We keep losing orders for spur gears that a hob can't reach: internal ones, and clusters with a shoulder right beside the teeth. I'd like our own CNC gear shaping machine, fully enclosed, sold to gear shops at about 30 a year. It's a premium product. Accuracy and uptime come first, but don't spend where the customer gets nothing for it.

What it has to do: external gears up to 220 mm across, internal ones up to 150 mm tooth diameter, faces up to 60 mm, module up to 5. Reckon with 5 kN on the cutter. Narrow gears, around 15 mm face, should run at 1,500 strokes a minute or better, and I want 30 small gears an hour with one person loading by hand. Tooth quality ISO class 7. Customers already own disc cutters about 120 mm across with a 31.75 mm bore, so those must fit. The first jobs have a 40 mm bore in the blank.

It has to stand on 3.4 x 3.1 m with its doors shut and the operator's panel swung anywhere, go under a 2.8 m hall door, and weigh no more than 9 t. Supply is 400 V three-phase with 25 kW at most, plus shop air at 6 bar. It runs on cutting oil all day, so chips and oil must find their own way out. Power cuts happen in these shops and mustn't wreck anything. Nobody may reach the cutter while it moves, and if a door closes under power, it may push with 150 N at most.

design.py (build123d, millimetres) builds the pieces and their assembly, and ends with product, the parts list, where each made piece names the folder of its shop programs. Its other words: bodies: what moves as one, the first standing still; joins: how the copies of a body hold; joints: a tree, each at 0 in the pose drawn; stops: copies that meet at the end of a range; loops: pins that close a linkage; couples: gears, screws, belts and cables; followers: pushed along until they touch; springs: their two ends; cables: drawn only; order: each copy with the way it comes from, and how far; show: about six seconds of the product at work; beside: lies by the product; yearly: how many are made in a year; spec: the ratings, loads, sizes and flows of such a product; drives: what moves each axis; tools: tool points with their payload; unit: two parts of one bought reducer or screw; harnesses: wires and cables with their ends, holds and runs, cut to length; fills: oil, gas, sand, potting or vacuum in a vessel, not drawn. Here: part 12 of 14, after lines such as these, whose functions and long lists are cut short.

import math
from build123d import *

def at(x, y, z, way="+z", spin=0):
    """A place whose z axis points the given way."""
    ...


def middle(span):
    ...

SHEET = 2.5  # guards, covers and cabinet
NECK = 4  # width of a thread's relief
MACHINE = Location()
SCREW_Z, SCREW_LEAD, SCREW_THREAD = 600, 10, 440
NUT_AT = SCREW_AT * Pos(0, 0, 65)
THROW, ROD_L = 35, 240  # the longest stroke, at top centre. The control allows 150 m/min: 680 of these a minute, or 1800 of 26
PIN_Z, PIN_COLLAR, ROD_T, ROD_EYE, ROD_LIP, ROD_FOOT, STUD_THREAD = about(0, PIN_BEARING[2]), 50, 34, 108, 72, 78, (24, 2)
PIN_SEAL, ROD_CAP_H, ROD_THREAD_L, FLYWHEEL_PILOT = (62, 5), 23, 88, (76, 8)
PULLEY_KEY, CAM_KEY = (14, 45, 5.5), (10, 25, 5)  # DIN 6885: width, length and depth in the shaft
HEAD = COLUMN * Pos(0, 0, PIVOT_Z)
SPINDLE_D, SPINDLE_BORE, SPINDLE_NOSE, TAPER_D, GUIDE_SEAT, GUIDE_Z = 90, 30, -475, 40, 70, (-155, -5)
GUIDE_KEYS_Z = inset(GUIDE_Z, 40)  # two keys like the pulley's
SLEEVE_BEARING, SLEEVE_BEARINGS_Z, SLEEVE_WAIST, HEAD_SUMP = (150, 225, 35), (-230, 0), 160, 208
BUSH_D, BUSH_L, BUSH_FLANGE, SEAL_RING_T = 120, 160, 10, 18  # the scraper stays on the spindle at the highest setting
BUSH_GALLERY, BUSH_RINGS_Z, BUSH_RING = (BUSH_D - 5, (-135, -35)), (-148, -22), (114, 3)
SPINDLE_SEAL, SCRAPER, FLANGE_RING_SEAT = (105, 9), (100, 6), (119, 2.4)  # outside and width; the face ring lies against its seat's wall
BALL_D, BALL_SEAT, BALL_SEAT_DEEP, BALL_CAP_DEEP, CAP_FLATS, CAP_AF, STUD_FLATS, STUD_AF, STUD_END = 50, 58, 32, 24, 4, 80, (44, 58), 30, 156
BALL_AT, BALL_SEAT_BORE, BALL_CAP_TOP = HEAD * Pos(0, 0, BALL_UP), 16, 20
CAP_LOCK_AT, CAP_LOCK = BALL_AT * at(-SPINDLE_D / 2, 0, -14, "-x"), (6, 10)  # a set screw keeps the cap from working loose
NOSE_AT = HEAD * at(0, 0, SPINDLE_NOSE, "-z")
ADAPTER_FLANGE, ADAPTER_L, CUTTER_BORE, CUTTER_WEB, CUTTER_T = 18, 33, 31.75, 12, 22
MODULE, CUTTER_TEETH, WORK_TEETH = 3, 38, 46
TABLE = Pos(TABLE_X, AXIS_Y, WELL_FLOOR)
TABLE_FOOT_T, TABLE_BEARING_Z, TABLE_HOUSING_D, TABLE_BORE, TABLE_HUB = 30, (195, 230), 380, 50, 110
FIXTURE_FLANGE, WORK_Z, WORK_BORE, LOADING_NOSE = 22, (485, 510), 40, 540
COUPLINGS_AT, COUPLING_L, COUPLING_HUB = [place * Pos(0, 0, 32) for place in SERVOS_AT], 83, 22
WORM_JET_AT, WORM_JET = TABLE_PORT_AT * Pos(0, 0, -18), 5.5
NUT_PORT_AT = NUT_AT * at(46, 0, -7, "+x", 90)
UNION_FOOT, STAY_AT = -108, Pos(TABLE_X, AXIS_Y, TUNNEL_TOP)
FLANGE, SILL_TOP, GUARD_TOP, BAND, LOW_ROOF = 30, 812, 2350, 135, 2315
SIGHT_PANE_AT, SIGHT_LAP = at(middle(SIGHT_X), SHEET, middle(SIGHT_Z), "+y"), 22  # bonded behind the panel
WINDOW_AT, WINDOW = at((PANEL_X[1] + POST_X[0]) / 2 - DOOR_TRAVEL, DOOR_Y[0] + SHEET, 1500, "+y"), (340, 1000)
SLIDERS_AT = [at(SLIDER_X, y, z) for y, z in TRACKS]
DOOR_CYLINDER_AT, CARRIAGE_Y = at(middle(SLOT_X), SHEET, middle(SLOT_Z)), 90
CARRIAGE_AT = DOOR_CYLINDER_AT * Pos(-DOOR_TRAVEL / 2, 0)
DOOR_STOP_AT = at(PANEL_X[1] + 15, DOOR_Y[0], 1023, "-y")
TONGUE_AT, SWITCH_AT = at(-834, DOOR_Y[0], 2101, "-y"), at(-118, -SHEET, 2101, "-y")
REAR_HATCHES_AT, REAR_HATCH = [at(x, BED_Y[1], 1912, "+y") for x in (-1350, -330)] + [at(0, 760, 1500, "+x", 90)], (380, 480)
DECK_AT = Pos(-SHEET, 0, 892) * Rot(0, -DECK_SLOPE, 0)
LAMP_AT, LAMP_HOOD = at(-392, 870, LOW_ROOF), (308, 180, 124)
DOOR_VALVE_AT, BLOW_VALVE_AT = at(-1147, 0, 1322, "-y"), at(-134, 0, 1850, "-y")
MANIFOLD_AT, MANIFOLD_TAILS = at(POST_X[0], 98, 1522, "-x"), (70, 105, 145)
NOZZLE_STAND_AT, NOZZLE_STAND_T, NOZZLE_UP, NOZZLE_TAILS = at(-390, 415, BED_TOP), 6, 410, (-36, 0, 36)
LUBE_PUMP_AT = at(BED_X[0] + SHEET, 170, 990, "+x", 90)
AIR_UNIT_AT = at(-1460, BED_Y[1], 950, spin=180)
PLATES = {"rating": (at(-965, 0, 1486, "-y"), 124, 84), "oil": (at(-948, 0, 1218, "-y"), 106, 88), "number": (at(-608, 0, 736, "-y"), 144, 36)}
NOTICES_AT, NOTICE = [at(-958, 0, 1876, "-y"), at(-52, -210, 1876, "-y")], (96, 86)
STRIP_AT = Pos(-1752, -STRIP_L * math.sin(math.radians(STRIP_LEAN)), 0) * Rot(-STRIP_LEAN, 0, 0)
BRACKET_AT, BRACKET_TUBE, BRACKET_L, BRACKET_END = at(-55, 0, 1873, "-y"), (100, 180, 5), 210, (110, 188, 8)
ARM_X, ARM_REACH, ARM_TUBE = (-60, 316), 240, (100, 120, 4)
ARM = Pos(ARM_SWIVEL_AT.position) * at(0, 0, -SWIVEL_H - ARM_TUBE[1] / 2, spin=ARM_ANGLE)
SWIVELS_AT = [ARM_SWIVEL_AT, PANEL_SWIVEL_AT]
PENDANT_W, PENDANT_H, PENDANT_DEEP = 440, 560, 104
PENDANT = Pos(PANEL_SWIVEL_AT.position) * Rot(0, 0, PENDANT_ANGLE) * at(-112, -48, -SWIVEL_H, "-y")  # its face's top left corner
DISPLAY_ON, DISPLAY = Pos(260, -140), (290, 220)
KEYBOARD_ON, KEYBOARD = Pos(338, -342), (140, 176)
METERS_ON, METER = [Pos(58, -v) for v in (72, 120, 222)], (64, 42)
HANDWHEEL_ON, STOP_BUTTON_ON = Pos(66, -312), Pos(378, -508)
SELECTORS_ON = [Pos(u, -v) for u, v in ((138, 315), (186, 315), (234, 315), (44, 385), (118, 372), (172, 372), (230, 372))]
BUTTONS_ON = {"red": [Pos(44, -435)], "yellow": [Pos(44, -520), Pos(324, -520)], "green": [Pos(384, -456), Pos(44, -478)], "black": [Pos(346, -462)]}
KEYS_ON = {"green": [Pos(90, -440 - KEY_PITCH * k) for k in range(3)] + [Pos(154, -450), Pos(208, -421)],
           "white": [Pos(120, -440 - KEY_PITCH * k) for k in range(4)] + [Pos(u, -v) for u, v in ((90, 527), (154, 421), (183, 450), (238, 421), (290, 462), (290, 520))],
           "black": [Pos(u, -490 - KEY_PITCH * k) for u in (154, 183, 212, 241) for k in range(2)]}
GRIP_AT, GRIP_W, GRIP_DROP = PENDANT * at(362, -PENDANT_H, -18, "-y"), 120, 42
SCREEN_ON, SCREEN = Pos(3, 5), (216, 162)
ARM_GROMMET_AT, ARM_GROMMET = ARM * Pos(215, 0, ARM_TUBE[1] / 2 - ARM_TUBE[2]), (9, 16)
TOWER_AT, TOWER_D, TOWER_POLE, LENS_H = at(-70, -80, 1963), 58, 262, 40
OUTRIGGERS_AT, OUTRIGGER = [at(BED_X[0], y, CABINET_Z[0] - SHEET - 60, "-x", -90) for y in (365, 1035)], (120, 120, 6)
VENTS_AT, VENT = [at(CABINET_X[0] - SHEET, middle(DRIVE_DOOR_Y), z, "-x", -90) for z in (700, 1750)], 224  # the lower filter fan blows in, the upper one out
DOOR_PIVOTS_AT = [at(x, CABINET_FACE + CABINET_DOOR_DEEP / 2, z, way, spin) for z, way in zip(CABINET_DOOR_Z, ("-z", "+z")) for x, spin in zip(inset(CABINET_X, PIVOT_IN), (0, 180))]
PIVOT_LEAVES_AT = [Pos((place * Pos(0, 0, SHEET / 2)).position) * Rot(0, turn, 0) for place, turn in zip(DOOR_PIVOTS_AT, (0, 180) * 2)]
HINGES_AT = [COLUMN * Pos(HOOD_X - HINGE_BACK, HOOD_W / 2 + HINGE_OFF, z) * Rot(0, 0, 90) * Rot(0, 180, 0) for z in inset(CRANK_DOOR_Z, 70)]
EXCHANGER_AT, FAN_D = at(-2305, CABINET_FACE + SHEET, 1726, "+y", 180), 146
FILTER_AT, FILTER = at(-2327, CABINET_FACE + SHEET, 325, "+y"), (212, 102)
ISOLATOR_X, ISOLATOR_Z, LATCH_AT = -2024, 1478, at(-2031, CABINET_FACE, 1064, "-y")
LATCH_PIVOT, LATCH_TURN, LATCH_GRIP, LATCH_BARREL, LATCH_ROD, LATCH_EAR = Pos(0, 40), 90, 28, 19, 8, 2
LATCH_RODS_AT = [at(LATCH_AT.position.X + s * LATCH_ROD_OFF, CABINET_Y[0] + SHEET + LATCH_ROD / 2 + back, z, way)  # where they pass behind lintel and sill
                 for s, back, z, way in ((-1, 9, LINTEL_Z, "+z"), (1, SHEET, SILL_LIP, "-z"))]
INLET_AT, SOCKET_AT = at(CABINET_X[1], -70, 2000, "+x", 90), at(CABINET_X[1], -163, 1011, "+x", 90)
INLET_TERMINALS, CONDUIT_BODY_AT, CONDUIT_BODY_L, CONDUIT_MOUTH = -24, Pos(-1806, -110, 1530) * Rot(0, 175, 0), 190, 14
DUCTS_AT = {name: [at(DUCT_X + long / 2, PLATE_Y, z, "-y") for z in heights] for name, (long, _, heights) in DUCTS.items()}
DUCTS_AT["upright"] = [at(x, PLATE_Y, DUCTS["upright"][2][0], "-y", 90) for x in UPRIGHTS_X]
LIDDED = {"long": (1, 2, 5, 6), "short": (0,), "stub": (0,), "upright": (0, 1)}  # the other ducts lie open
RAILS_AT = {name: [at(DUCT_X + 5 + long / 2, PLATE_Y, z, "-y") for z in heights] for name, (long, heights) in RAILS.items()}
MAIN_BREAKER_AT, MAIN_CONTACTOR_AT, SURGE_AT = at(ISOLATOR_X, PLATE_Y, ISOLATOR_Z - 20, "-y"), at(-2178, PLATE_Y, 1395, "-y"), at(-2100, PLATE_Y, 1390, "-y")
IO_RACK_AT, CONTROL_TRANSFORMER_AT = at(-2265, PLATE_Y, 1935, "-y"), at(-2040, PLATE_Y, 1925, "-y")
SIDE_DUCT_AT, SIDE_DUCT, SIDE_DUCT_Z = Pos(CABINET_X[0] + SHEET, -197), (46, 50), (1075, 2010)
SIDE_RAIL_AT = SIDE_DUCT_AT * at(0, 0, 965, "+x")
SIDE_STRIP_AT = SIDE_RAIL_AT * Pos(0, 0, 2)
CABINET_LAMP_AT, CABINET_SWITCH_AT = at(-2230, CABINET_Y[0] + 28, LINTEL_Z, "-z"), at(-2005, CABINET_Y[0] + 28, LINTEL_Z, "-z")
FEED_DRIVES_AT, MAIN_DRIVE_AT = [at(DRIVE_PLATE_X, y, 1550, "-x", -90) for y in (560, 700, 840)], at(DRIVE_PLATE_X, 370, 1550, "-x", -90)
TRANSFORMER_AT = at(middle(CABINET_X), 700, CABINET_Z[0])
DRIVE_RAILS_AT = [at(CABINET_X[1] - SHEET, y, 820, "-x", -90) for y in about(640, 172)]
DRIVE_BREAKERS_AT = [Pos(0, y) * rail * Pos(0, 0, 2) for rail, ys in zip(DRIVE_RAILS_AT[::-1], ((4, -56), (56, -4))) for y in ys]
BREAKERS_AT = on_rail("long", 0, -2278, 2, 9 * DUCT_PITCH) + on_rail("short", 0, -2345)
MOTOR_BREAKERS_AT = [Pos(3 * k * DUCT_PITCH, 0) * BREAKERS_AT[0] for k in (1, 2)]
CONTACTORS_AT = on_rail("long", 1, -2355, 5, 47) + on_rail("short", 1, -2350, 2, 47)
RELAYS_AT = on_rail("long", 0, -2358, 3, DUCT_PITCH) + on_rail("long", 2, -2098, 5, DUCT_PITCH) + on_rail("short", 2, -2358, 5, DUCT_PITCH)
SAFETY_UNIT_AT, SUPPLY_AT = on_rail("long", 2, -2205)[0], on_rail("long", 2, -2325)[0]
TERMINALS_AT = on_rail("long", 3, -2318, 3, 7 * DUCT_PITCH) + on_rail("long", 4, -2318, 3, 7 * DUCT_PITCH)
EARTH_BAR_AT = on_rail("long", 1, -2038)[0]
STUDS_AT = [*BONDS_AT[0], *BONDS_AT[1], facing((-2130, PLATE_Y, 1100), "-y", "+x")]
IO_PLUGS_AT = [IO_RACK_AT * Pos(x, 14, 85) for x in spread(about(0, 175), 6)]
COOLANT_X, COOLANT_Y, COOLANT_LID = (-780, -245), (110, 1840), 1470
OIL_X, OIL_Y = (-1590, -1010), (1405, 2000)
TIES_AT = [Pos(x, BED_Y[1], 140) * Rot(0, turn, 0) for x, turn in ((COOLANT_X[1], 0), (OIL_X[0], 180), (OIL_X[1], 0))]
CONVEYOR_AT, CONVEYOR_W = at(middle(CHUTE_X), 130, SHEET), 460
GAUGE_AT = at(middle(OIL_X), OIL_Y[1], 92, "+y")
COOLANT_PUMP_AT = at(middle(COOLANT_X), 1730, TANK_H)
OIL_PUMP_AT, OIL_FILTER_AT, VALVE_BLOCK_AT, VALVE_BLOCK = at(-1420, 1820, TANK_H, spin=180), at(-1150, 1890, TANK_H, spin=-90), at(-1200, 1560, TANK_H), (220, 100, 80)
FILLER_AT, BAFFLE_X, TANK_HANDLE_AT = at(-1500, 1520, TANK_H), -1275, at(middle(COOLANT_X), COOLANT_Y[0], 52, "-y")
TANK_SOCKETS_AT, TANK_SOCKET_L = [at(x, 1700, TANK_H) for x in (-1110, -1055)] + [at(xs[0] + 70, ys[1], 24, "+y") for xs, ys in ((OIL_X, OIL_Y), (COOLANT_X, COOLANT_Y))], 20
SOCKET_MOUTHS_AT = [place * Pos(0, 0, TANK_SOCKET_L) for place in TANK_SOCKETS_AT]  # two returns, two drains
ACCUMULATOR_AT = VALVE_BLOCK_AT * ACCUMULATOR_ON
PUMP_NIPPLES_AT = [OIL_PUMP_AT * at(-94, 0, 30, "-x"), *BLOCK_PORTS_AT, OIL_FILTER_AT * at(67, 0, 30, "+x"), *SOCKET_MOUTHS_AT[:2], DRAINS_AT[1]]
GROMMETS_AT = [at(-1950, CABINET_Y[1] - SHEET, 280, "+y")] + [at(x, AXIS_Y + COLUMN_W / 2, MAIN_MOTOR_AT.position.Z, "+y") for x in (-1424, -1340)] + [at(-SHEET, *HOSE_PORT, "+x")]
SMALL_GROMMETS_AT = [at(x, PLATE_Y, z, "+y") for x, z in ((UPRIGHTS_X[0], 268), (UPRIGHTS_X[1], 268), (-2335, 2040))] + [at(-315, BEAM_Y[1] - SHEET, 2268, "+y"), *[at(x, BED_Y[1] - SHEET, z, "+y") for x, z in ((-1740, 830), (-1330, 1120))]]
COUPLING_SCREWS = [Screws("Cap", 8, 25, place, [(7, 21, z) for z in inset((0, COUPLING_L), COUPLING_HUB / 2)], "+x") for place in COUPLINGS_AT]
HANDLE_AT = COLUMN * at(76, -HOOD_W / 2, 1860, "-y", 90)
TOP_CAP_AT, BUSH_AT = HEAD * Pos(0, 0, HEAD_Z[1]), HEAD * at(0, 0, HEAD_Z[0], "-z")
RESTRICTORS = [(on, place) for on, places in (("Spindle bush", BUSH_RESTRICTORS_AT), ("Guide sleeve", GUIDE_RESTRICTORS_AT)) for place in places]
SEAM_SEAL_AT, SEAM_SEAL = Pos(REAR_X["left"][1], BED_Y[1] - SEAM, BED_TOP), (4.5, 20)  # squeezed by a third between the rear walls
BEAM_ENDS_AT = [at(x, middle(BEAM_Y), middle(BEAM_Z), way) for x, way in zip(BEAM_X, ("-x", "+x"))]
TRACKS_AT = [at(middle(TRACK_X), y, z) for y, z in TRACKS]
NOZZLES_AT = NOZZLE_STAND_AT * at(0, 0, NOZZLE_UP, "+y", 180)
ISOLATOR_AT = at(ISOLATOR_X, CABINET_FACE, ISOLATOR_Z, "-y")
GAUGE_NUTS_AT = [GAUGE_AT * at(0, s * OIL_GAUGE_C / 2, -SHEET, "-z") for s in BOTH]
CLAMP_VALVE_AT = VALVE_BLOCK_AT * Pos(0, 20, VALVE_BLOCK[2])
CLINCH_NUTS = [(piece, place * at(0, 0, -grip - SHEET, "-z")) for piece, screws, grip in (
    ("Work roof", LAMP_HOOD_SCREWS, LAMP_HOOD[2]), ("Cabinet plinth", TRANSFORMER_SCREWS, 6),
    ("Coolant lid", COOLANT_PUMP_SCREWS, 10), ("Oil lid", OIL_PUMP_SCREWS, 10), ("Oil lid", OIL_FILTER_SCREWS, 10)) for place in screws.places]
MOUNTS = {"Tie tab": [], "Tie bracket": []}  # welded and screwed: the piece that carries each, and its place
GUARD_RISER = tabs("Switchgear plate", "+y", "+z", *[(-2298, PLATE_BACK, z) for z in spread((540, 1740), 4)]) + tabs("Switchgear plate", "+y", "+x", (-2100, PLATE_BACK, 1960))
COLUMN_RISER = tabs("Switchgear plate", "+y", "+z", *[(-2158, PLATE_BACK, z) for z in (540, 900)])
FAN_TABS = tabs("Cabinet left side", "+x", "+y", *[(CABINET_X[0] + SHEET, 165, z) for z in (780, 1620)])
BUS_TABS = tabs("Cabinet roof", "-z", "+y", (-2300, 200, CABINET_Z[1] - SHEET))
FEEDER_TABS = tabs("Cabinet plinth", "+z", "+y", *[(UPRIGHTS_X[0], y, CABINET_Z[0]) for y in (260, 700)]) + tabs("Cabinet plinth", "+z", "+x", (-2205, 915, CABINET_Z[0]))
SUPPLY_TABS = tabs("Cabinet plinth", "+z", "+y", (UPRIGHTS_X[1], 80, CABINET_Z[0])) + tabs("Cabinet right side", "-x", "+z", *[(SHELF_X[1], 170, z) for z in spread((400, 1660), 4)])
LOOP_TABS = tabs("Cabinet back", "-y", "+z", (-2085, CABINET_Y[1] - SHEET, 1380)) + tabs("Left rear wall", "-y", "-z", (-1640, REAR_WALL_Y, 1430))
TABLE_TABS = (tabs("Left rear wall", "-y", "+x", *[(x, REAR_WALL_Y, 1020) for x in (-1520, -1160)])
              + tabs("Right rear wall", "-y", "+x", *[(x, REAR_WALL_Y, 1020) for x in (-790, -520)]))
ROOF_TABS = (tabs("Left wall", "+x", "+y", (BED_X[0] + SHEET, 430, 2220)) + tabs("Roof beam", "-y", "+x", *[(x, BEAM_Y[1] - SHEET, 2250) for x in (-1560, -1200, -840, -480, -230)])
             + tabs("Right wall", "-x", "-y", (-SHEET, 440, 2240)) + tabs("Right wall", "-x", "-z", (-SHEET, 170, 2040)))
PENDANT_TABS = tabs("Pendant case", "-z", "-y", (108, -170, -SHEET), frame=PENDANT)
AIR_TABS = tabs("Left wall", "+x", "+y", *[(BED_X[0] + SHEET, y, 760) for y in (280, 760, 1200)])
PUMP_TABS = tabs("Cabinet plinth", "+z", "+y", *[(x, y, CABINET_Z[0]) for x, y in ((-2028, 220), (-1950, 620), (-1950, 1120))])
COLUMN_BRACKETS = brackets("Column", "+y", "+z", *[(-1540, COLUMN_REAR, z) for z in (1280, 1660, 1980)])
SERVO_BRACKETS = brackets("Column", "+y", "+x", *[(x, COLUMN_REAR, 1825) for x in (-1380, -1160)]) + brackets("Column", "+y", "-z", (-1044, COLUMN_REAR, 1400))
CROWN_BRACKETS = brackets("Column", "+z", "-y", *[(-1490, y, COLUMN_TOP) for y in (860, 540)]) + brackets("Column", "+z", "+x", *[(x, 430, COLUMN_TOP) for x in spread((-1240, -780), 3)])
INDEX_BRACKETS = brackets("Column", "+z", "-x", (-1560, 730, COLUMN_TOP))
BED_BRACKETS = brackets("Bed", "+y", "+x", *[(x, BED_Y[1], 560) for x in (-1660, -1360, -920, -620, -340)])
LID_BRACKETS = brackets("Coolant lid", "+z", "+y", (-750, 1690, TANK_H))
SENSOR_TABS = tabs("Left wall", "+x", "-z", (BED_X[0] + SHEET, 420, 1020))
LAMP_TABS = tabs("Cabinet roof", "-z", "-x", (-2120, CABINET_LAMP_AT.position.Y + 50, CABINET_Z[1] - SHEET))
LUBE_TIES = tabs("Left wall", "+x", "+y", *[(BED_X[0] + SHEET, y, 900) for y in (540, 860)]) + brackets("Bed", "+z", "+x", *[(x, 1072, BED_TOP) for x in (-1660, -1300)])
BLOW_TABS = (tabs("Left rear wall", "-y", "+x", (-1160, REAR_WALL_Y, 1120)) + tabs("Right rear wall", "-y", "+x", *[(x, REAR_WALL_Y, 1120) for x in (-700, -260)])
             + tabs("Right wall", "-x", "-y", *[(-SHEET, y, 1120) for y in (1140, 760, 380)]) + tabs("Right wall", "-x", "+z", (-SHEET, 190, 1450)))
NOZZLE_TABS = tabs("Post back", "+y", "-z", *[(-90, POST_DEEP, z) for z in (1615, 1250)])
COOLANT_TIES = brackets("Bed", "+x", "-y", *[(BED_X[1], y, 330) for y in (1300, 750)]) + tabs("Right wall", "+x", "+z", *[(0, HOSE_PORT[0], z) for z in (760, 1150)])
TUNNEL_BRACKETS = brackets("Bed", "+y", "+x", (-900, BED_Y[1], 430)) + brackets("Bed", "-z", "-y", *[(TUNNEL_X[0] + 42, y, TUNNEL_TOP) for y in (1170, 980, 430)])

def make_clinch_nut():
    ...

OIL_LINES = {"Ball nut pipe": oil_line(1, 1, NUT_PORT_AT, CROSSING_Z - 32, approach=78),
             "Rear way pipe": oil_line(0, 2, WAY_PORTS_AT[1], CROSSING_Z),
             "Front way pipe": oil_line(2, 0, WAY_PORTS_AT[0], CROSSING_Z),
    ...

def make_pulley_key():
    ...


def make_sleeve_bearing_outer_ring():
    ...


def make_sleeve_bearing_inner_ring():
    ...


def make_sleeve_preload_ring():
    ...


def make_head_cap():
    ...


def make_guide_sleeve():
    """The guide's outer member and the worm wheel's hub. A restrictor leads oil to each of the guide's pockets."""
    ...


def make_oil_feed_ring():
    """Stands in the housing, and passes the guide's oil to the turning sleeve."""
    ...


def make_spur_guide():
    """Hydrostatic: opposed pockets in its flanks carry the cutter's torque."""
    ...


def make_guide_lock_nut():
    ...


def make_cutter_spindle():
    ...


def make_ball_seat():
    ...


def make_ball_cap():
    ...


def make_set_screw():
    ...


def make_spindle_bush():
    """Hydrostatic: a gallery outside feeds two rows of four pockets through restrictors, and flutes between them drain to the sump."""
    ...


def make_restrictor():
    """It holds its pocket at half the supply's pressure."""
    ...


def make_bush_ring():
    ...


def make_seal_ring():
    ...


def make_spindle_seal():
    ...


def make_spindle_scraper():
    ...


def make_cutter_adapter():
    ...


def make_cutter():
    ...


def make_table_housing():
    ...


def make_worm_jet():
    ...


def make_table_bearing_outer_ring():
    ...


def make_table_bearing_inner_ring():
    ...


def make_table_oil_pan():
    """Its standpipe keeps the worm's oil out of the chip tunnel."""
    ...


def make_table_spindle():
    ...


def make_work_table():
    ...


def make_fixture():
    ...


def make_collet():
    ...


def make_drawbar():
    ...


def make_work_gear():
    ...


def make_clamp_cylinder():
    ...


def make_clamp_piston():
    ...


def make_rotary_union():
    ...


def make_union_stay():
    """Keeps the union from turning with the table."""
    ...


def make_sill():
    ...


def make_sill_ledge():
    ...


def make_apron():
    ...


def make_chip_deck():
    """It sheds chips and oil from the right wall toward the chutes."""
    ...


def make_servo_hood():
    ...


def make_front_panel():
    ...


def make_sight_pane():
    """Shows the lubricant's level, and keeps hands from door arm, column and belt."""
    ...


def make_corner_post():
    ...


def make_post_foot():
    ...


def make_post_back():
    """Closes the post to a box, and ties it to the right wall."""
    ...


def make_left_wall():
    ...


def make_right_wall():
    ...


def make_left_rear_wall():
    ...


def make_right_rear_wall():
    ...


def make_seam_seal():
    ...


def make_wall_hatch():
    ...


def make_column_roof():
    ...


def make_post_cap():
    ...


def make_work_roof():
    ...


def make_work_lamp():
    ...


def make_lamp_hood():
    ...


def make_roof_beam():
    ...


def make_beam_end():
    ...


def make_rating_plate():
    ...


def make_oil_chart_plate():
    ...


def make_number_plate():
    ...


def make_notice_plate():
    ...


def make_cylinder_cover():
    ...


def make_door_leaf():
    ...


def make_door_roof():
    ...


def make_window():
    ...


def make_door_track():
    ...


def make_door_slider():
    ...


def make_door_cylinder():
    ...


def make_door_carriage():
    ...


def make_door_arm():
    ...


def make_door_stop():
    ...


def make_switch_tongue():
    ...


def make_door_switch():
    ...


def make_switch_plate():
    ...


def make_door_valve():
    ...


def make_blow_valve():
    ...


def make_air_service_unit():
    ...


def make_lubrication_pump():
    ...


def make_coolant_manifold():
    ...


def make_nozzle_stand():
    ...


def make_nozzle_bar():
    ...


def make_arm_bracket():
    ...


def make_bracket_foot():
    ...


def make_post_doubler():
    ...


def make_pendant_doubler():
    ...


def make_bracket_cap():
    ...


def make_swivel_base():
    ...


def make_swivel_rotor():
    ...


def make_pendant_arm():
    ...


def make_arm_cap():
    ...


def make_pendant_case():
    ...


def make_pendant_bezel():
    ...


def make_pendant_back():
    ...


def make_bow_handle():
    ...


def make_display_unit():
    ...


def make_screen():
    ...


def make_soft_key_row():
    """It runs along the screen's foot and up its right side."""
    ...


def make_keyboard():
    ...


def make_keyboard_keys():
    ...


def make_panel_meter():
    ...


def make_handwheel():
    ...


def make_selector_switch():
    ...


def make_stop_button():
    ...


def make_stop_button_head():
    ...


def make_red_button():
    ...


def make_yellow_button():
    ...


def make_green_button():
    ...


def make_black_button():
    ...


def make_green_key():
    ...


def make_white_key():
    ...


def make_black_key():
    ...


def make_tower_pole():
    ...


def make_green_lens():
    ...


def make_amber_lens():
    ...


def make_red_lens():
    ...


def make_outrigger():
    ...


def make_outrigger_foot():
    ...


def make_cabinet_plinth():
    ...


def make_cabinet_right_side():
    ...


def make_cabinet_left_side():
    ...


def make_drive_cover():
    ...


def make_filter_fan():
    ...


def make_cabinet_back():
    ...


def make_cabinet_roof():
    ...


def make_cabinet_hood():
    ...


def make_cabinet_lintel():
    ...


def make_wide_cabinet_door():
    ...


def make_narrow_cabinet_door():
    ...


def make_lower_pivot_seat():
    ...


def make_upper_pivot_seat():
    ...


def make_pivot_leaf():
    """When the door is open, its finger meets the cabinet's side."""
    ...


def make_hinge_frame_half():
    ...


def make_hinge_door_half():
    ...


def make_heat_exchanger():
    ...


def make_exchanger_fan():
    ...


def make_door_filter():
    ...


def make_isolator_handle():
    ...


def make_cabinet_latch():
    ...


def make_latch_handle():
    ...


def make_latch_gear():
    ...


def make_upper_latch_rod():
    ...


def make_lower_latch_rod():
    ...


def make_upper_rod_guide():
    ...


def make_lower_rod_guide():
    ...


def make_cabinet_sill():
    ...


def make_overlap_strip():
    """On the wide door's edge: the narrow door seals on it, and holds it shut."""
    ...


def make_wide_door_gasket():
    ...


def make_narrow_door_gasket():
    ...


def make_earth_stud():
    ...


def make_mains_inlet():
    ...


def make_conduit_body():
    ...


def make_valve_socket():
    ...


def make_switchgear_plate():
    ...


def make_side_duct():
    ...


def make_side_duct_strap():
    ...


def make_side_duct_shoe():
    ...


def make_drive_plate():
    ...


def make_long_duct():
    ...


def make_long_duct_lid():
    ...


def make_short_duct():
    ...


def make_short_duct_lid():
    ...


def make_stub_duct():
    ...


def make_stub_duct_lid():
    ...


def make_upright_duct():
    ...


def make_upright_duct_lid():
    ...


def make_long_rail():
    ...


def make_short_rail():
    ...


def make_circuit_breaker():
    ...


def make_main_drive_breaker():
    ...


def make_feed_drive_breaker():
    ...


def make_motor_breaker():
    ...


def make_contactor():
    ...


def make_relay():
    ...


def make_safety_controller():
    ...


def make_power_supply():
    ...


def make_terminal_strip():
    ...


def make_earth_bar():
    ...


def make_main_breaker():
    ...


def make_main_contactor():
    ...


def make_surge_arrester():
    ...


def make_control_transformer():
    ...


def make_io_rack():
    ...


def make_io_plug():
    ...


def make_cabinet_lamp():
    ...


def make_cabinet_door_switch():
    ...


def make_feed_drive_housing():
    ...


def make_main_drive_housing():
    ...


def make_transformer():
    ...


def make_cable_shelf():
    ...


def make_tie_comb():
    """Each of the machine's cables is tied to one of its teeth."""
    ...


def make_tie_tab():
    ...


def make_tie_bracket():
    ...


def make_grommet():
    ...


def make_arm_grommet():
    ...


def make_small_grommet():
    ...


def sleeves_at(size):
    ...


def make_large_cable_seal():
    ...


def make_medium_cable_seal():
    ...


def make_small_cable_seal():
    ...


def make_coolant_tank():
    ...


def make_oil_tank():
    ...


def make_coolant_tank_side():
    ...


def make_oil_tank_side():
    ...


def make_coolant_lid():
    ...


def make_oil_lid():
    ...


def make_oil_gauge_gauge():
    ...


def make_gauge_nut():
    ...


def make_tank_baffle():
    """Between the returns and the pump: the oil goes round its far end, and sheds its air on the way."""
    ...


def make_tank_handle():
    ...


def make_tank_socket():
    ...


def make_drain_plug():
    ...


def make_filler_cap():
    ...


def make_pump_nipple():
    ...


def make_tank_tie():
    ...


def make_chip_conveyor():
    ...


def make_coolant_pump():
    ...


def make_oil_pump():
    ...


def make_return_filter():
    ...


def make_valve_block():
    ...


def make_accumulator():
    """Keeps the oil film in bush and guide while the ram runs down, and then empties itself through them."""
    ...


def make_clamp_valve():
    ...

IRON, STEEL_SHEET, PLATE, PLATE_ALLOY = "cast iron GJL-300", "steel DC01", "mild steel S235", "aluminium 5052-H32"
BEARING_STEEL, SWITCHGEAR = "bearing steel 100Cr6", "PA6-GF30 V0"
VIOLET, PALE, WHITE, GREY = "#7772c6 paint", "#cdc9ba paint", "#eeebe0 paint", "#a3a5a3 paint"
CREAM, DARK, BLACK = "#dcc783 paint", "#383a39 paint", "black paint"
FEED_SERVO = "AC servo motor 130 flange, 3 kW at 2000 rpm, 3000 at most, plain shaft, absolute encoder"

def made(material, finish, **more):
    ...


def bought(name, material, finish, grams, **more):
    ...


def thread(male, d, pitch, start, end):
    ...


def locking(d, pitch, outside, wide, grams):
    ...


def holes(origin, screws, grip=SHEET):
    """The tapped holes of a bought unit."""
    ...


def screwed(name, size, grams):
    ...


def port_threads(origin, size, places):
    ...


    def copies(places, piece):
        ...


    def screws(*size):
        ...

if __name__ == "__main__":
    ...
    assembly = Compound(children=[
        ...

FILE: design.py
        *copies([HEAD * Pos(0, 0, SLEEVE_BEARINGS_Z[0]), HEAD * at(0, 0, SLEEVE_BEARINGS_Z[1] + SLEEVE_BEARING[2], "-z")], make_sleeve_bearing_outer_ring()),  # Sleeve bearing outer
        *copies([HEAD * Pos(0, 0, SLEEVE_BEARINGS_Z[0]), HEAD * at(0, 0, SLEEVE_BEARINGS_Z[1] + SLEEVE_BEARING[2], "-z")], make_sleeve_bearing_inner_ring()),  # Sleeve bearing inner
        TOP_CAP_AT * make_head_cap(),  # Head cap-1
        HEAD * Pos(0, 0, SLEEVE_BEARINGS_Z[1] + SLEEVE_BEARING[2]) * make_sleeve_preload_ring(),  # Sleeve preload ring-1
        HEAD * make_guide_sleeve(),  # Guide sleeve-1
        HEAD * make_spur_guide(),  # Spur guide-1
        *copies([HEAD * Pos(0, GUIDE_SEAT / 2 - PULLEY_KEY[2], z) for z in GUIDE_KEYS_Z], make_pulley_key()),  # Pulley key
        HEAD * Pos(0, 0, GUIDE_Z[1]) * make_guide_lock_nut(),  # Guide lock nut-1
        HEAD * make_cutter_spindle(),  # Cutter spindle-1
        BALL_AT * make_ball_seat(),  # Ball seat-1
        BALL_AT * make_ball_cap(),  # Ball cap-1
        CAP_LOCK_AT * make_set_screw(),  # Set screw-1
        BUSH_AT * make_spindle_bush(),  # Spindle bush-1
        *copies([BUSH_AT * Pos(0, 0, z) for z in (*BUSH_RINGS_Z, BUSH_FLANGE + FLANGE_RING_SEAT[1] / 2)], make_bush_ring()),  # Bush ring
        HEAD * make_oil_feed_ring(),  # Oil feed ring-1
        BUSH_AT * Pos(0, 0, BUSH_FLANGE) * make_seal_ring(),  # Seal ring-1
        *copies([place for _, place in RESTRICTORS], make_restrictor()),  # Restrictor
        BUSH_AT * at(0, 0, BUSH_FLANGE + SPINDLE_SEAL[1], "-z") * make_spindle_seal(),  # Spindle seal-1
        BUSH_AT * Pos(0, 0, BUSH_FLANGE + SEAL_RING_T - SCRAPER[1]) * make_spindle_scraper(),  # Spindle scraper-1
        NOSE_AT * make_cutter_adapter(),  # Cutter adapter-1
        NOSE_AT * Pos(0, 0, ADAPTER_L) * make_cutter(),  # Cutter-1
        TABLE * make_table_housing(),  # Table housing-1
        TABLE * Pos(0, 0, TABLE_BEARING_Z[0]) * make_table_bearing_outer_ring(),  # Table bearing outer-1
        TABLE * Pos(0, 0, TABLE_BEARING_Z[0]) * make_table_bearing_inner_ring(),  # Table bearing inner-1
        TABLE * make_table_oil_pan(),  # Table oil pan-1
        WORM_JET_AT * make_worm_jet(),  # Worm jet-1
        TABLE * make_table_spindle(),  # Table spindle-1
        TABLE * make_work_table(),  # Work table-1
        TABLE * make_fixture(),  # Fixture-1
        TABLE * make_collet(),  # Collet-1
        TABLE * make_drawbar(),  # Drawbar-1
        TABLE * at(0, 0, WORK_Z[0], spin=180 / WORK_TEETH) * make_work_gear(),  # Work gear-1
        TABLE * make_clamp_cylinder(),  # Clamp cylinder-1
        TABLE * make_clamp_piston(),  # Clamp piston-1
        TABLE * make_rotary_union(),  # Rotary union-1
        STAY_AT * make_union_stay(),  # Union stay-1
        MACHINE * make_sill(),  # Sill-1
        Pos(0, 0, SILL_TOP) * make_sill_ledge(),  # Sill ledge-1
        MACHINE * make_apron(),  # Apron-1
        DECK_AT * make_chip_deck(),  # Chip deck-1
        MACHINE * make_servo_hood(),  # Servo hood-1
        MACHINE * make_front_panel(),  # Front panel-1
        SIGHT_PANE_AT * make_sight_pane(),  # Sight pane-1
        MACHINE * make_corner_post(),  # Corner post-1
        MACHINE * make_post_foot(),  # Post foot-1
        MACHINE * make_post_back(),  # Post back-1
        MACHINE * make_left_wall(),  # Left wall-1
        MACHINE * make_right_wall(),  # Right wall-1
        MACHINE * make_left_rear_wall(),  # Left rear wall-1
        MACHINE * make_right_rear_wall(),  # Right rear wall-1
        SEAM_SEAL_AT * make_seam_seal(),  # Seam seal-1
        *copies(REAR_HATCHES_AT, make_wall_hatch()),  # Wall hatch
        MACHINE * make_column_roof(),  # Column roof-1
        MACHINE * make_post_cap(),  # Post cap-1
        MACHINE * make_work_roof(),  # Work roof-1
        LAMP_AT * make_work_lamp(),  # Work lamp-1
        LAMP_AT * make_lamp_hood(),  # Lamp hood-1
        MACHINE * make_roof_beam(),  # Roof beam-1
        *copies(BEAM_ENDS_AT, make_beam_end()),  # Beam end
        PLATES["rating"][0] * make_rating_plate(),  # Rating plate-1
        PLATES["oil"][0] * make_oil_chart_plate(),  # Oil chart plate-1
        PLATES["number"][0] * make_number_plate(),  # Number plate-1
        *copies(NOTICES_AT, make_notice_plate()),  # Notice plate
        STRIP_AT * make_cylinder_cover(),  # Cylinder cover-1
        MACHINE * make_door_leaf(),  # Door leaf-1
        MACHINE * make_door_roof(),  # Door roof-1
        WINDOW_AT * make_window(),  # Window-1
        *copies(TRACKS_AT, make_door_track()),  # Door track
        *copies(SLIDERS_AT, make_door_slider()),  # Door slider
        DOOR_CYLINDER_AT * make_door_cylinder(),  # Door cylinder-1
        CARRIAGE_AT * make_door_carriage(),  # Door carriage-1
        MACHINE * make_door_arm(),  # Door arm-1
        DOOR_STOP_AT * make_door_stop(),  # Door stop-1
        TONGUE_AT * make_switch_tongue(),  # Switch tongue-1
        SWITCH_AT * make_door_switch(),  # Door switch-1
        SWITCH_AT * make_switch_plate(),  # Switch plate-1
        DOOR_VALVE_AT * make_door_valve(),  # Door valve-1
        BLOW_VALVE_AT * make_blow_valve(),  # Blow valve-1
        AIR_UNIT_AT * make_air_service_unit(),  # Air service unit-1
        LUBE_PUMP_AT * make_lubrication_pump(),  # Lubrication pump-1
        MANIFOLD_AT * make_coolant_manifold(),  # Coolant manifold-1
        NOZZLE_STAND_AT * make_nozzle_stand(),  # Nozzle stand-1
        NOZZLES_AT * make_nozzle_bar(),  # Nozzle bar-1
        BRACKET_AT * make_arm_bracket(),  # Arm bracket-1
        BRACKET_AT * make_bracket_foot(),  # Bracket foot-1
        BRACKET_AT * make_post_doubler(),  # Post doubler-1
        BRACKET_AT * at(0, 0, BRACKET_L, "-z") * make_bracket_cap(),  # Bracket cap-1
        *copies(SWIVELS_AT, make_swivel_base()),  # Swivel base
        *copies(SWIVELS_AT, make_swivel_rotor()),  # Swivel rotor
        ARM * make_pendant_arm(),  # Pendant arm-1
        *copies([ARM * at(x, 0, 0, way, 90) for x, way in zip(ARM_X, ("-x", "+x"))], make_arm_cap()),  # Arm cap
        PENDANT * make_pendant_case(),  # Pendant case-1
        PENDANT * make_pendant_doubler(),  # Pendant doubler-1
        PENDANT * Pos(PENDANT_W / 2, -PENDANT_H / 2) * make_pendant_bezel(),  # Pendant bezel-1
        PENDANT * make_pendant_back(),  # Pendant back-1
        *copies([GRIP_AT, HANDLE_AT], make_bow_handle()),  # Bow handle
        PENDANT * DISPLAY_ON * make_display_unit(),  # Display unit-1
        PENDANT * DISPLAY_ON * SCREEN_ON * make_screen(),  # Screen-1
        PENDANT * DISPLAY_ON * Pos(3, -93, 5) * make_soft_key_row(),  # Soft key row-1
        PENDANT * KEYBOARD_ON * make_keyboard(),  # Keyboard-1
        PENDANT * KEYBOARD_ON * Pos(0, -4, 5) * make_keyboard_keys(),  # Keyboard keys-1
        *copies([PENDANT * place for place in METERS_ON], make_panel_meter()),  # Panel meter
        PENDANT * HANDWHEEL_ON * make_handwheel(),  # Handwheel-1
        *copies([PENDANT * place for place in SELECTORS_ON], make_selector_switch()),  # Selector switch
        PENDANT * STOP_BUTTON_ON * make_stop_button(),  # Stop button-1
        PENDANT * STOP_BUTTON_ON * make_stop_button_head(),  # Stop button head-1
        *copies([PENDANT * place for place in BUTTONS_ON["red"]], make_red_button()),  # Red button
        *copies([PENDANT * place for place in BUTTONS_ON["yellow"]], make_yellow_button()),  # Yellow button
        *copies([PENDANT * place for place in BUTTONS_ON["green"]], make_green_button()),  # Green button
        *copies([PENDANT * place for place in BUTTONS_ON["black"]], make_black_button()),  # Black button
        *copies([PENDANT * place for place in KEYS_ON["green"]], make_green_key()),  # Green key
        *copies([PENDANT * place for place in KEYS_ON["white"]], make_white_key()),  # White key
        *copies([PENDANT * place for place in KEYS_ON["black"]], make_black_key()),  # Black key
        TOWER_AT * make_tower_pole(),  # Tower pole-1
        TOWER_AT * Pos(0, 0, TOWER_POLE + 24) * make_green_lens(),  # Green lens-1
        TOWER_AT * Pos(0, 0, TOWER_POLE + 24 + LENS_H) * make_amber_lens(),  # Amber lens-1
        TOWER_AT * Pos(0, 0, TOWER_POLE + 24 + 2 * LENS_H) * make_red_lens(),  # Red lens-1
        *copies(OUTRIGGERS_AT, make_outrigger()),  # Outrigger
        *copies(OUTRIGGERS_AT, make_outrigger_foot()),  # Outrigger foot
        MACHINE * make_cabinet_plinth(),  # Cabinet plinth-1
        MACHINE * make_cabinet_right_side(),  # Cabinet right side-1
        MACHINE * make_cabinet_left_side(),  # Cabinet left side-1
        MACHINE * make_drive_cover(),  # Drive cover-1
        *copies(VENTS_AT, make_filter_fan()),  # Filter fan
        MACHINE * make_cabinet_back(),  # Cabinet back-1
        MACHINE * make_cabinet_roof(),  # Cabinet roof-1
        MACHINE * make_cabinet_hood(),  # Cabinet hood-1
        MACHINE * make_cabinet_lintel(),  # Cabinet lintel-1
        MACHINE * make_wide_cabinet_door(),  # Wide cabinet door-1
        MACHINE * make_narrow_cabinet_door(),  # Narrow cabinet door-1
        *copies(HINGES_AT, make_hinge_frame_half()),  # Hinge frame half
        *copies(HINGES_AT, make_hinge_door_half()),  # Hinge door half
        *copies(DOOR_PIVOTS_AT[:2], make_lower_pivot_seat()),  # Lower pivot seat
        *copies(DOOR_PIVOTS_AT[2:], make_upper_pivot_seat()),  # Upper pivot seat
        *copies(PIVOT_LEAVES_AT, make_pivot_leaf()),  # Pivot leaf
        EXCHANGER_AT * make_heat_exchanger(),  # Heat exchanger-1
        EXCHANGER_AT * make_exchanger_fan(),  # Exchanger fan-1
        FILTER_AT * make_door_filter(),  # Door filter-1
        ISOLATOR_AT * make_isolator_handle(),  # Isolator handle-1
        LATCH_AT * make_cabinet_latch(),  # Cabinet latch-1
        LATCH_AT * LATCH_PIVOT * make_latch_handle(),  # Latch handle-1
        LATCH_AT * make_latch_gear(),  # Latch gear-1
        LATCH_RODS_AT[0] * make_upper_latch_rod(),  # Upper latch rod-1
        LATCH_RODS_AT[1] * make_lower_latch_rod(),  # Lower latch rod-1
        LATCH_RODS_AT[0] * make_upper_rod_guide(),  # Upper rod guide-1
        LATCH_RODS_AT[1] * make_lower_rod_guide(),  # Lower rod guide-1
        MACHINE * make_cabinet_sill(),  # Cabinet sill-1
        MACHINE * make_overlap_strip(),  # Overlap strip-1
        MACHINE * make_wide_door_gasket(),  # Wide door gasket-1
        MACHINE * make_narrow_door_gasket(),  # Narrow door gasket-1
        *copies(STUDS_AT, make_earth_stud()),  # Earth stud
        INLET_AT * make_mains_inlet(),  # Mains inlet-1
        CONDUIT_BODY_AT * make_conduit_body(),  # Conduit body-1
        SOCKET_AT * make_valve_socket(),  # Valve socket-1
        MACHINE * make_switchgear_plate(),  # Switchgear plate-1
        SIDE_DUCT_AT * make_side_duct(),  # Side duct-1
        SIDE_DUCT_AT * Pos(0, 0, middle(SIDE_DUCT_Z)) * make_side_duct_strap(),  # Side duct strap-1
        SIDE_DUCT_AT * Pos(0, 0, SIDE_DUCT_Z[0]) * make_side_duct_shoe(),  # Side duct shoe-1
        MACHINE * make_drive_plate(),  # Drive plate-1
        DRIVE_BREAKERS_AT[0] * make_main_drive_breaker(),  # Main drive breaker-1
        *copies(DRIVE_BREAKERS_AT[1:], make_feed_drive_breaker()),  # Feed drive breaker
        *copies(DUCTS_AT["long"], make_long_duct()),  # Long duct
        *copies([DUCTS_AT["long"][k] for k in LIDDED["long"]], make_long_duct_lid()),  # Long duct lid
        *copies(DUCTS_AT["short"], make_short_duct()),  # Short duct
        *copies([DUCTS_AT["short"][k] for k in LIDDED["short"]], make_short_duct_lid()),  # Short duct lid
        *copies(DUCTS_AT["stub"], make_stub_duct()),  # Stub duct
        *copies([DUCTS_AT["stub"][k] for k in LIDDED["stub"]], make_stub_duct_lid()),  # Stub duct lid
        *copies(DUCTS_AT["upright"], make_upright_duct()),  # Upright duct
        *copies([DUCTS_AT["upright"][k] for k in LIDDED["upright"]], make_upright_duct_lid()),  # Upright duct lid
        *copies(RAILS_AT["long"], make_long_rail()),  # Long rail
        *copies([*RAILS_AT["short"], SIDE_RAIL_AT, *DRIVE_RAILS_AT], make_short_rail()),  # Short rail
        *copies(BREAKERS_AT, make_circuit_breaker()),  # Circuit breaker
        *copies(MOTOR_BREAKERS_AT, make_motor_breaker()),  # Motor breaker
        *copies(CONTACTORS_AT, make_contactor()),  # Contactor
        *copies(RELAYS_AT, make_relay()),  # Relay
        SAFETY_UNIT_AT * make_safety_controller(),  # Safety controller-1
        SUPPLY_AT * make_power_supply(),  # Power supply-1
        *copies([*TERMINALS_AT, SIDE_STRIP_AT], make_terminal_strip()),  # Terminal strip
        MAIN_BREAKER_AT * make_main_breaker(),  # Main breaker-1
        MAIN_CONTACTOR_AT * make_main_contactor(),  # Main contactor-1
        SURGE_AT * make_surge_arrester(),  # Surge arrester-1
        CONTROL_TRANSFORMER_AT * make_control_transformer(),  # Control transformer-1
        IO_RACK_AT * make_io_rack(),  # Io rack-1
        *copies(IO_PLUGS_AT, make_io_plug()),  # Io plug

        CABINET_LAMP_AT * make_cabinet_lamp(),  # Cabinet lamp-1
        CABINET_SWITCH_AT * make_cabinet_door_switch(),  # Cabinet door switch-1
        *copies(FEED_DRIVES_AT, make_feed_drive_housing()),  # Feed drive
        MAIN_DRIVE_AT * make_main_drive_housing(),  # Main drive-1
        EARTH_BAR_AT * make_earth_bar(),  # Earth bar-1
        MACHINE * make_cable_shelf(),  # Cable shelf-1
        MACHINE * make_tie_comb(),  # Tie comb-1
        *copies([place for _, place in MOUNTS["Tie tab"]], make_tie_tab()),  # Tie tab
        *copies([place for _, place in MOUNTS["Tie bracket"]], make_tie_bracket()),  # Tie bracket
        *copies(GROMMETS_AT, make_grommet()),  # Grommet
        *copies(SMALL_GROMMETS_AT, make_small_grommet()),  # Small grommet
        ARM_GROMMET_AT * make_arm_grommet(),  # Arm grommet-1
        *copies(sleeves_at("Large"), make_large_cable_seal()),  # Large cable seal
        *copies(sleeves_at("Medium"), make_medium_cable_seal()),  # Medium cable seal
        *copies(sleeves_at("Small"), make_small_cable_seal()),  # Small cable seal
        *copies([place for _, place in CLINCH_NUTS], make_clinch_nut()),  # Clinch nut
        TRANSFORMER_AT * make_transformer(),  # Transformer-1
        MACHINE * make_coolant_tank(),  # Coolant tank-1
        MACHINE * make_oil_tank(),  # Oil tank-1
        *copies([MACHINE, Pos(COOLANT_X[1] - COOLANT_X[0] - SHEET, 0)], make_coolant_tank_side()),  # Coolant tank side
        *copies([MACHINE, Pos(OIL_X[1] - OIL_X[0] - SHEET, 0)], make_oil_tank_side()),  # Oil tank side
        MACHINE * make_coolant_lid(),  # Coolant lid-1
        MACHINE * make_oil_lid(),  # Oil lid-1
        GAUGE_AT * make_oil_gauge_gauge(),  # Oil level gauge-1
        *copies(GAUGE_NUTS_AT, make_gauge_nut()),  # Gauge nut
        *copies(TIES_AT, make_tank_tie()),  # Tank tie
        Pos(BAFFLE_X, 0, SHEET) * make_tank_baffle(),  # Tank baffle-1
        TANK_HANDLE_AT * make_tank_handle(),  # Tank handle-1
        *copies(TANK_SOCKETS_AT, make_tank_socket()),  # Tank socket
        *copies(SOCKET_MOUTHS_AT[2:], make_drain_plug()),  # Drain plug
        FILLER_AT * make_filler_cap(),  # Filler cap-1
        *copies(PUMP_NIPPLES_AT, make_pump_nipple()),  # Pump nipple
        CONVEYOR_AT * make_chip_conveyor(),  # Chip conveyor-1
        COOLANT_PUMP_AT * make_coolant_pump(),  # Coolant pump-1
        OIL_PUMP_AT * make_oil_pump(),  # Oil pump-1
        OIL_FILTER_AT * make_return_filter(),  # Return filter-1
        VALVE_BLOCK_AT * make_valve_block(),  # Valve block-1
        ACCUMULATOR_AT * make_accumulator(),  # Accumulator-1
        CLAMP_VALVE_AT * make_clamp_valve(),  # Clamp valve-1
        *screws("Button", 4, 10),  # Button screw M4x10
        *screws("Button", 5, 10),  # Button screw M5x10
        *screws("Button", 6, 12),  # Button screw M6x12
        *screws("Button", 6, 30),  # Button screw M6x30
        *screws("Cap", 5, 45),  # Cap screw M5x45
        *screws("Cap", 6, 16),  # Cap screw M6x16
        *screws("Cap", 6, 130),  # Cap screw M6x130
        *screws("Cap", 8, 25),  # Cap screw M8x25
        *screws("Cap", 8, 35),  # Cap screw M8x35
        *screws("Cap", 8, 50),  # Cap screw M8x50
        *screws("Cap", 8, 120),  # Cap screw M8x120
        *screws("Cap", 10, 20),  # Cap screw M10x20
        *screws("Cap", 10, 35),  # Cap screw M10x35
        *screws("Cap", 10, 50),  # Cap screw M10x50
        *screws("Cap", 12, 45),  # Cap screw M12x45
        *screws("Cap", 12, 65),  # Cap screw M12x65
        *screws("Cap", 16, 50),  # Cap screw M16x50
        *screws("Hex", 16, 35),  # Hex screw M16x35
        *screws("Hex", 24, 80),  # Hex screw M24x80
    ])

PIECES = {
    "Feed servo case": bought(FEED_SERVO, "aluminium and steel", BLACK, 9570),
    "Feed servo shaft": bought(FEED_SERVO, "steel C45", "steel", 1100),
    "Coupling": bought("bellows coupling 60 N m with slit clamp hubs, 66 x 83, bore 24", "aluminium hubs, stainless steel bellows", "aluminium", 530, threads=holes(COUPLINGS_AT[0], COUPLING_SCREWS[0], 7.5)),
    "Bed": made(IRON, PALE),
    "Levelling pad": made("steel C45", "zinc steel"),
    "Levelling nut": {"bought": "ISO4035 M24"},
    "Dowel": {"bought": "ISO2338 10x40"},
    "Core cover": made(STEEL_SHEET, PALE),
    "Bed cover": made(STEEL_SHEET, PALE),
    "Pipe cover": made(STEEL_SHEET, PALE),
    "Tunnel tie": made(PLATE, PALE),
    "Left tread bracket": made(PLATE, PALE),
    "Right tread bracket": made(PLATE, PALE),
    "Tread": made("stainless steel 304", "stainless steel"),
    "Drum cheek": made(STEEL_SHEET, BLACK),
    "Drum core": made(PLATE, BLACK),
    "Gun fork": made(STEEL_SHEET, BLACK),
    "Spray gun": bought("coolant wash-down gun with hose tail", "brass, rubber jacket", "black plastic", 380),
    "Wash valve": bought("block ball valve G3/8 with hose tails", "steel", "blackened steel", 300),
    "Drip tray": made(STEEL_SHEET, BLACK),
    "Way": made("steel C45", "ground steel"),
    "Way strip": made("tool steel O1", "ground steel"),
    "Way liner": made("PTFE slideway liner", "#3f7f78 plastic"),
    "Gib": made("bronze CuSn12", "bronze"),
    "Taper gib": made("bronze CuSn12", "bronze"),
    "Gib plate": made("steel C45", "blackened steel"),
    "Way wiper": bought("way wiper strip 18 high, cut to 100", "steel back with an NBR lip", "black rubber", 22),
    "Keep plate": made(IRON, "grey steel"),
    "End stop": made("steel C45", "blackened steel"),
    "Buffer": bought("polyurethane buffer tube 50 x 38 x 40, 90 Shore A", "rubber PU", "#c8562c rubber", 40),
    "Stop lug": made("steel C45", "blackened steel"),
    "Drive bracket": made(IRON, PALE),
    "Screw support housing": bought("fixed screw support FK30, flange 117, pilot 75", "steel C45", "blackened steel", 1470),
    "Screw support inner": bought("fixed screw support FK30, flange 117, pilot 75", "bearing steel", "ground steel", 253),
    "Ball screw": bought("ball screw and nut 40 x 10, ground, thread 440, 58 kN", BEARING_STEEL, "bright steel", 4700, threads=[thread(True, 40, SCREW_LEAD, 0, SCREW_THREAD), thread(True, 30, 1.5, -80, -62)]),
    "Ball nut": bought("ball screw and nut 40 x 10, ground, thread 440, 58 kN", BEARING_STEEL, "grey steel", 1338, threads=[thread(False, 40, SCREW_LEAD, -14, 69), *port_threads(NUT_AT, "G1/8", [NUT_PORT_AT])]),
    "Screw lock nut": locking(30, 1.5, 45, 12, 80),
    "Nut bracket": made("steel C45", "blackened steel"),
    "Tail bracket": made("steel C45", "blackened steel"),
    "Tail bearing outer": bought("deep groove ball bearing 6206, 30 x 62 x 16", BEARING_STEEL, "ground steel", 90),
    "Tail bearing inner": bought("deep groove ball bearing 6206, 30 x 62 x 16", BEARING_STEEL, "ground steel", 110),
    "Tail circlip": bought("shaft circlip DIN 471 30 x 1.5", "spring steel", "blackened steel", 3, flexible=True),
    "Screw cover": made("stainless steel 304", "stainless steel"),
    "Screw cover end": made("stainless steel 304", "stainless steel"),
    "Way cover": made(STEEL_SHEET, DARK),
    "Chip screen": made(STEEL_SHEET, BLACK),
    "Chain carrier": made(PLATE, "zinc steel"),
    "Drag chain": bought("drag chain 25 x 103 inside, R 100, travel 1104", "pa6 glass filled", "black plastic", 1125),
    "Hose clamp": bought("split clamp block for three hoses, 6, 13 and 18", "PA6", "black plastic", 70),
    "Column": made(IRON, WHITE),
    "Oil block": made("steel C45", "blackened steel"),
    "Oil pressure switch": screwed("pressure switch G1/4, set to 25 bar, 24 V, plug M12", "G1/4", 110),
    "Lube distributor": bought("metering distributor, six outlets of 0.1 cm3, for tube 6", "brass", "brass", 420),
    "Relief distributor": bought("metering distributor, five outlets of 0.1 cm3, for tube 6", "brass", "brass", 370),
    "Drip nozzle": bought("oil drip nozzle M6 with elbow for tube 6, spout 4 x 160", "brass", "brass", 38, threads=[thread(True, 6, 1, SHEET, -4)]),
    **{name: made("copper", "copper") for name in OIL_LINES},
    "Pipe clamp half": bought("half of a clamp block for three tubes 6", "PP", "black plastic", 7),
    "Oil nipple": screwed("straight hose fitting G1/4, DN6, 250 bar", "G1/4", 35),
    "Oil elbow": screwed("adjustable elbow hose fitting G1/4, DN6, 250 bar", "G1/4", 55),
    "Drain elbow": screwed("adjustable elbow hose fitting G1/2, DN12", "G1/2", 150),
    "Lube elbow": screwed("adjustable elbow fitting G1/8, tube 6", "G1/8", 22),
    "Grease nipple": bought("cone-head lubricator M6, 7 across flats, 15.5 long", "steel", "zinc steel", 3, threads=[thread(True, 6, 1, 0, -5.5)]),
    "Column hatch": made(STEEL_SHEET, WHITE),
    "Motor hatch": made(STEEL_SHEET, WHITE),
    "Vent hatch": made(STEEL_SHEET, WHITE),
    "Motor fan": bought("axial fan 150 with mist filter and guard, 250 m3/h, 24 V 14 W", "aluminium and PBT", "black plastic", 800),
    "Top hatch": made(STEEL_SHEET, WHITE),
    "Lower side cover": made(STEEL_SHEET, WHITE),
    "Upper side cover": made(STEEL_SHEET, WHITE),
    "Pivot cover": made(STEEL_SHEET, WHITE),
    "Cover spacer": bought("spacer sleeve 12 x 6.4 x 17.5", "steel", "zinc steel", 11),
    "Head hood": made(STEEL_SHEET, WHITE),
    "Crank door": made(STEEL_SHEET, WHITE),
    "Crank window": made("PC", "clear"),
    "Splash plate": made(STEEL_SHEET, WHITE),
    "Door catch": bought("magnetic catch with safety switch, 60 N, 24 V", "PA6", "black plastic", 45),
    "Crankshaft": made("alloy steel 42CrMo4", "steel"),
    "Front bearing outer": bought("spherical roller bearing 22216, 80 x 140 x 33, 236 kN", "bearing steel 100Cr6", "ground steel", 840),
    "Front bearing inner": bought("spherical roller bearing 22216, 80 x 140 x 33, 236 kN", "bearing steel 100Cr6 ring and rolling elements, cage", "ground steel", 1260),
    "Rear bearing outer": bought("cylindrical roller bearing NU212, 60 x 110 x 22, 108 kN", "bearing steel 100Cr6", "ground steel", 336),
    "Rear bearing inner": bought("cylindrical roller bearing NU212, 60 x 110 x 22, 108 kN", "bearing steel 100Cr6 ring and rolling elements, cage", "ground steel", 464),
    "Pin bearing outer": bought("cylindrical roller bearing NUP2208, 40 x 80 x 23, 81.5 kN", "bearing steel 100Cr6", "ground steel", 212),
    "Pin bearing inner": bought("cylindrical roller bearing NUP2208, 40 x 80 x 23, 81.5 kN", "bearing steel 100Cr6 ring and rolling elements, cage", "ground steel", 318),
    "Front lock nut": locking(80, 2, 105, 18, 480),
    "Rear lock nut": locking(60, 2, 80, 16, 260),
    "Front cap": made("steel C45", "blackened steel"),
    "Rear cap": made("steel C45", "blackened steel"),
    "Crank disc": made("steel C45", "steel"),
    "Crank slide": made("alloy steel 42CrMo4", "steel"),
    "Balance weight": made("steel C45", "blackened steel"),
    "Balancer shaft": made("alloy steel 42CrMo4", "steel"),
    "Balancer gear": made("alloy steel 42CrMo4", "steel"),
    "Balancer bob": made("steel C45", "blackened steel"),
    "Balancer cap": made("steel C45", "blackened steel"),
    "Connecting rod": made("alloy steel 42CrMo4", "steel", threads=[{"male": False, "d": STUD_THREAD[0], "pitch": STUD_THREAD[1], "from": [0, ROD_FOOT - ROD_L, 0], "to": [0, ROD_FOOT + ROD_THREAD_L - ROD_L, 0]}]),
    "Ball stud": made("case-hardening steel 16MnCr5", "ground steel", threads=[thread(True, *STUD_THREAD, STUD_FLATS[1] + NECK, STUD_END)]),
    "Stud nut": {"bought": "ISO4035 M24x2"},
    "Rod cap": made("steel C45", "blackened steel"),
    "Pin seal": bought("grease seal 50 x 62 x 5, nbr", "rubber NBR", "black rubber", 9),
    "End washer": made("steel C45", "blackened steel"),
    "Lock washer": bought("wedge-locking washer pair DIN 25201, M16", "hardened steel", "zinc steel", 7),
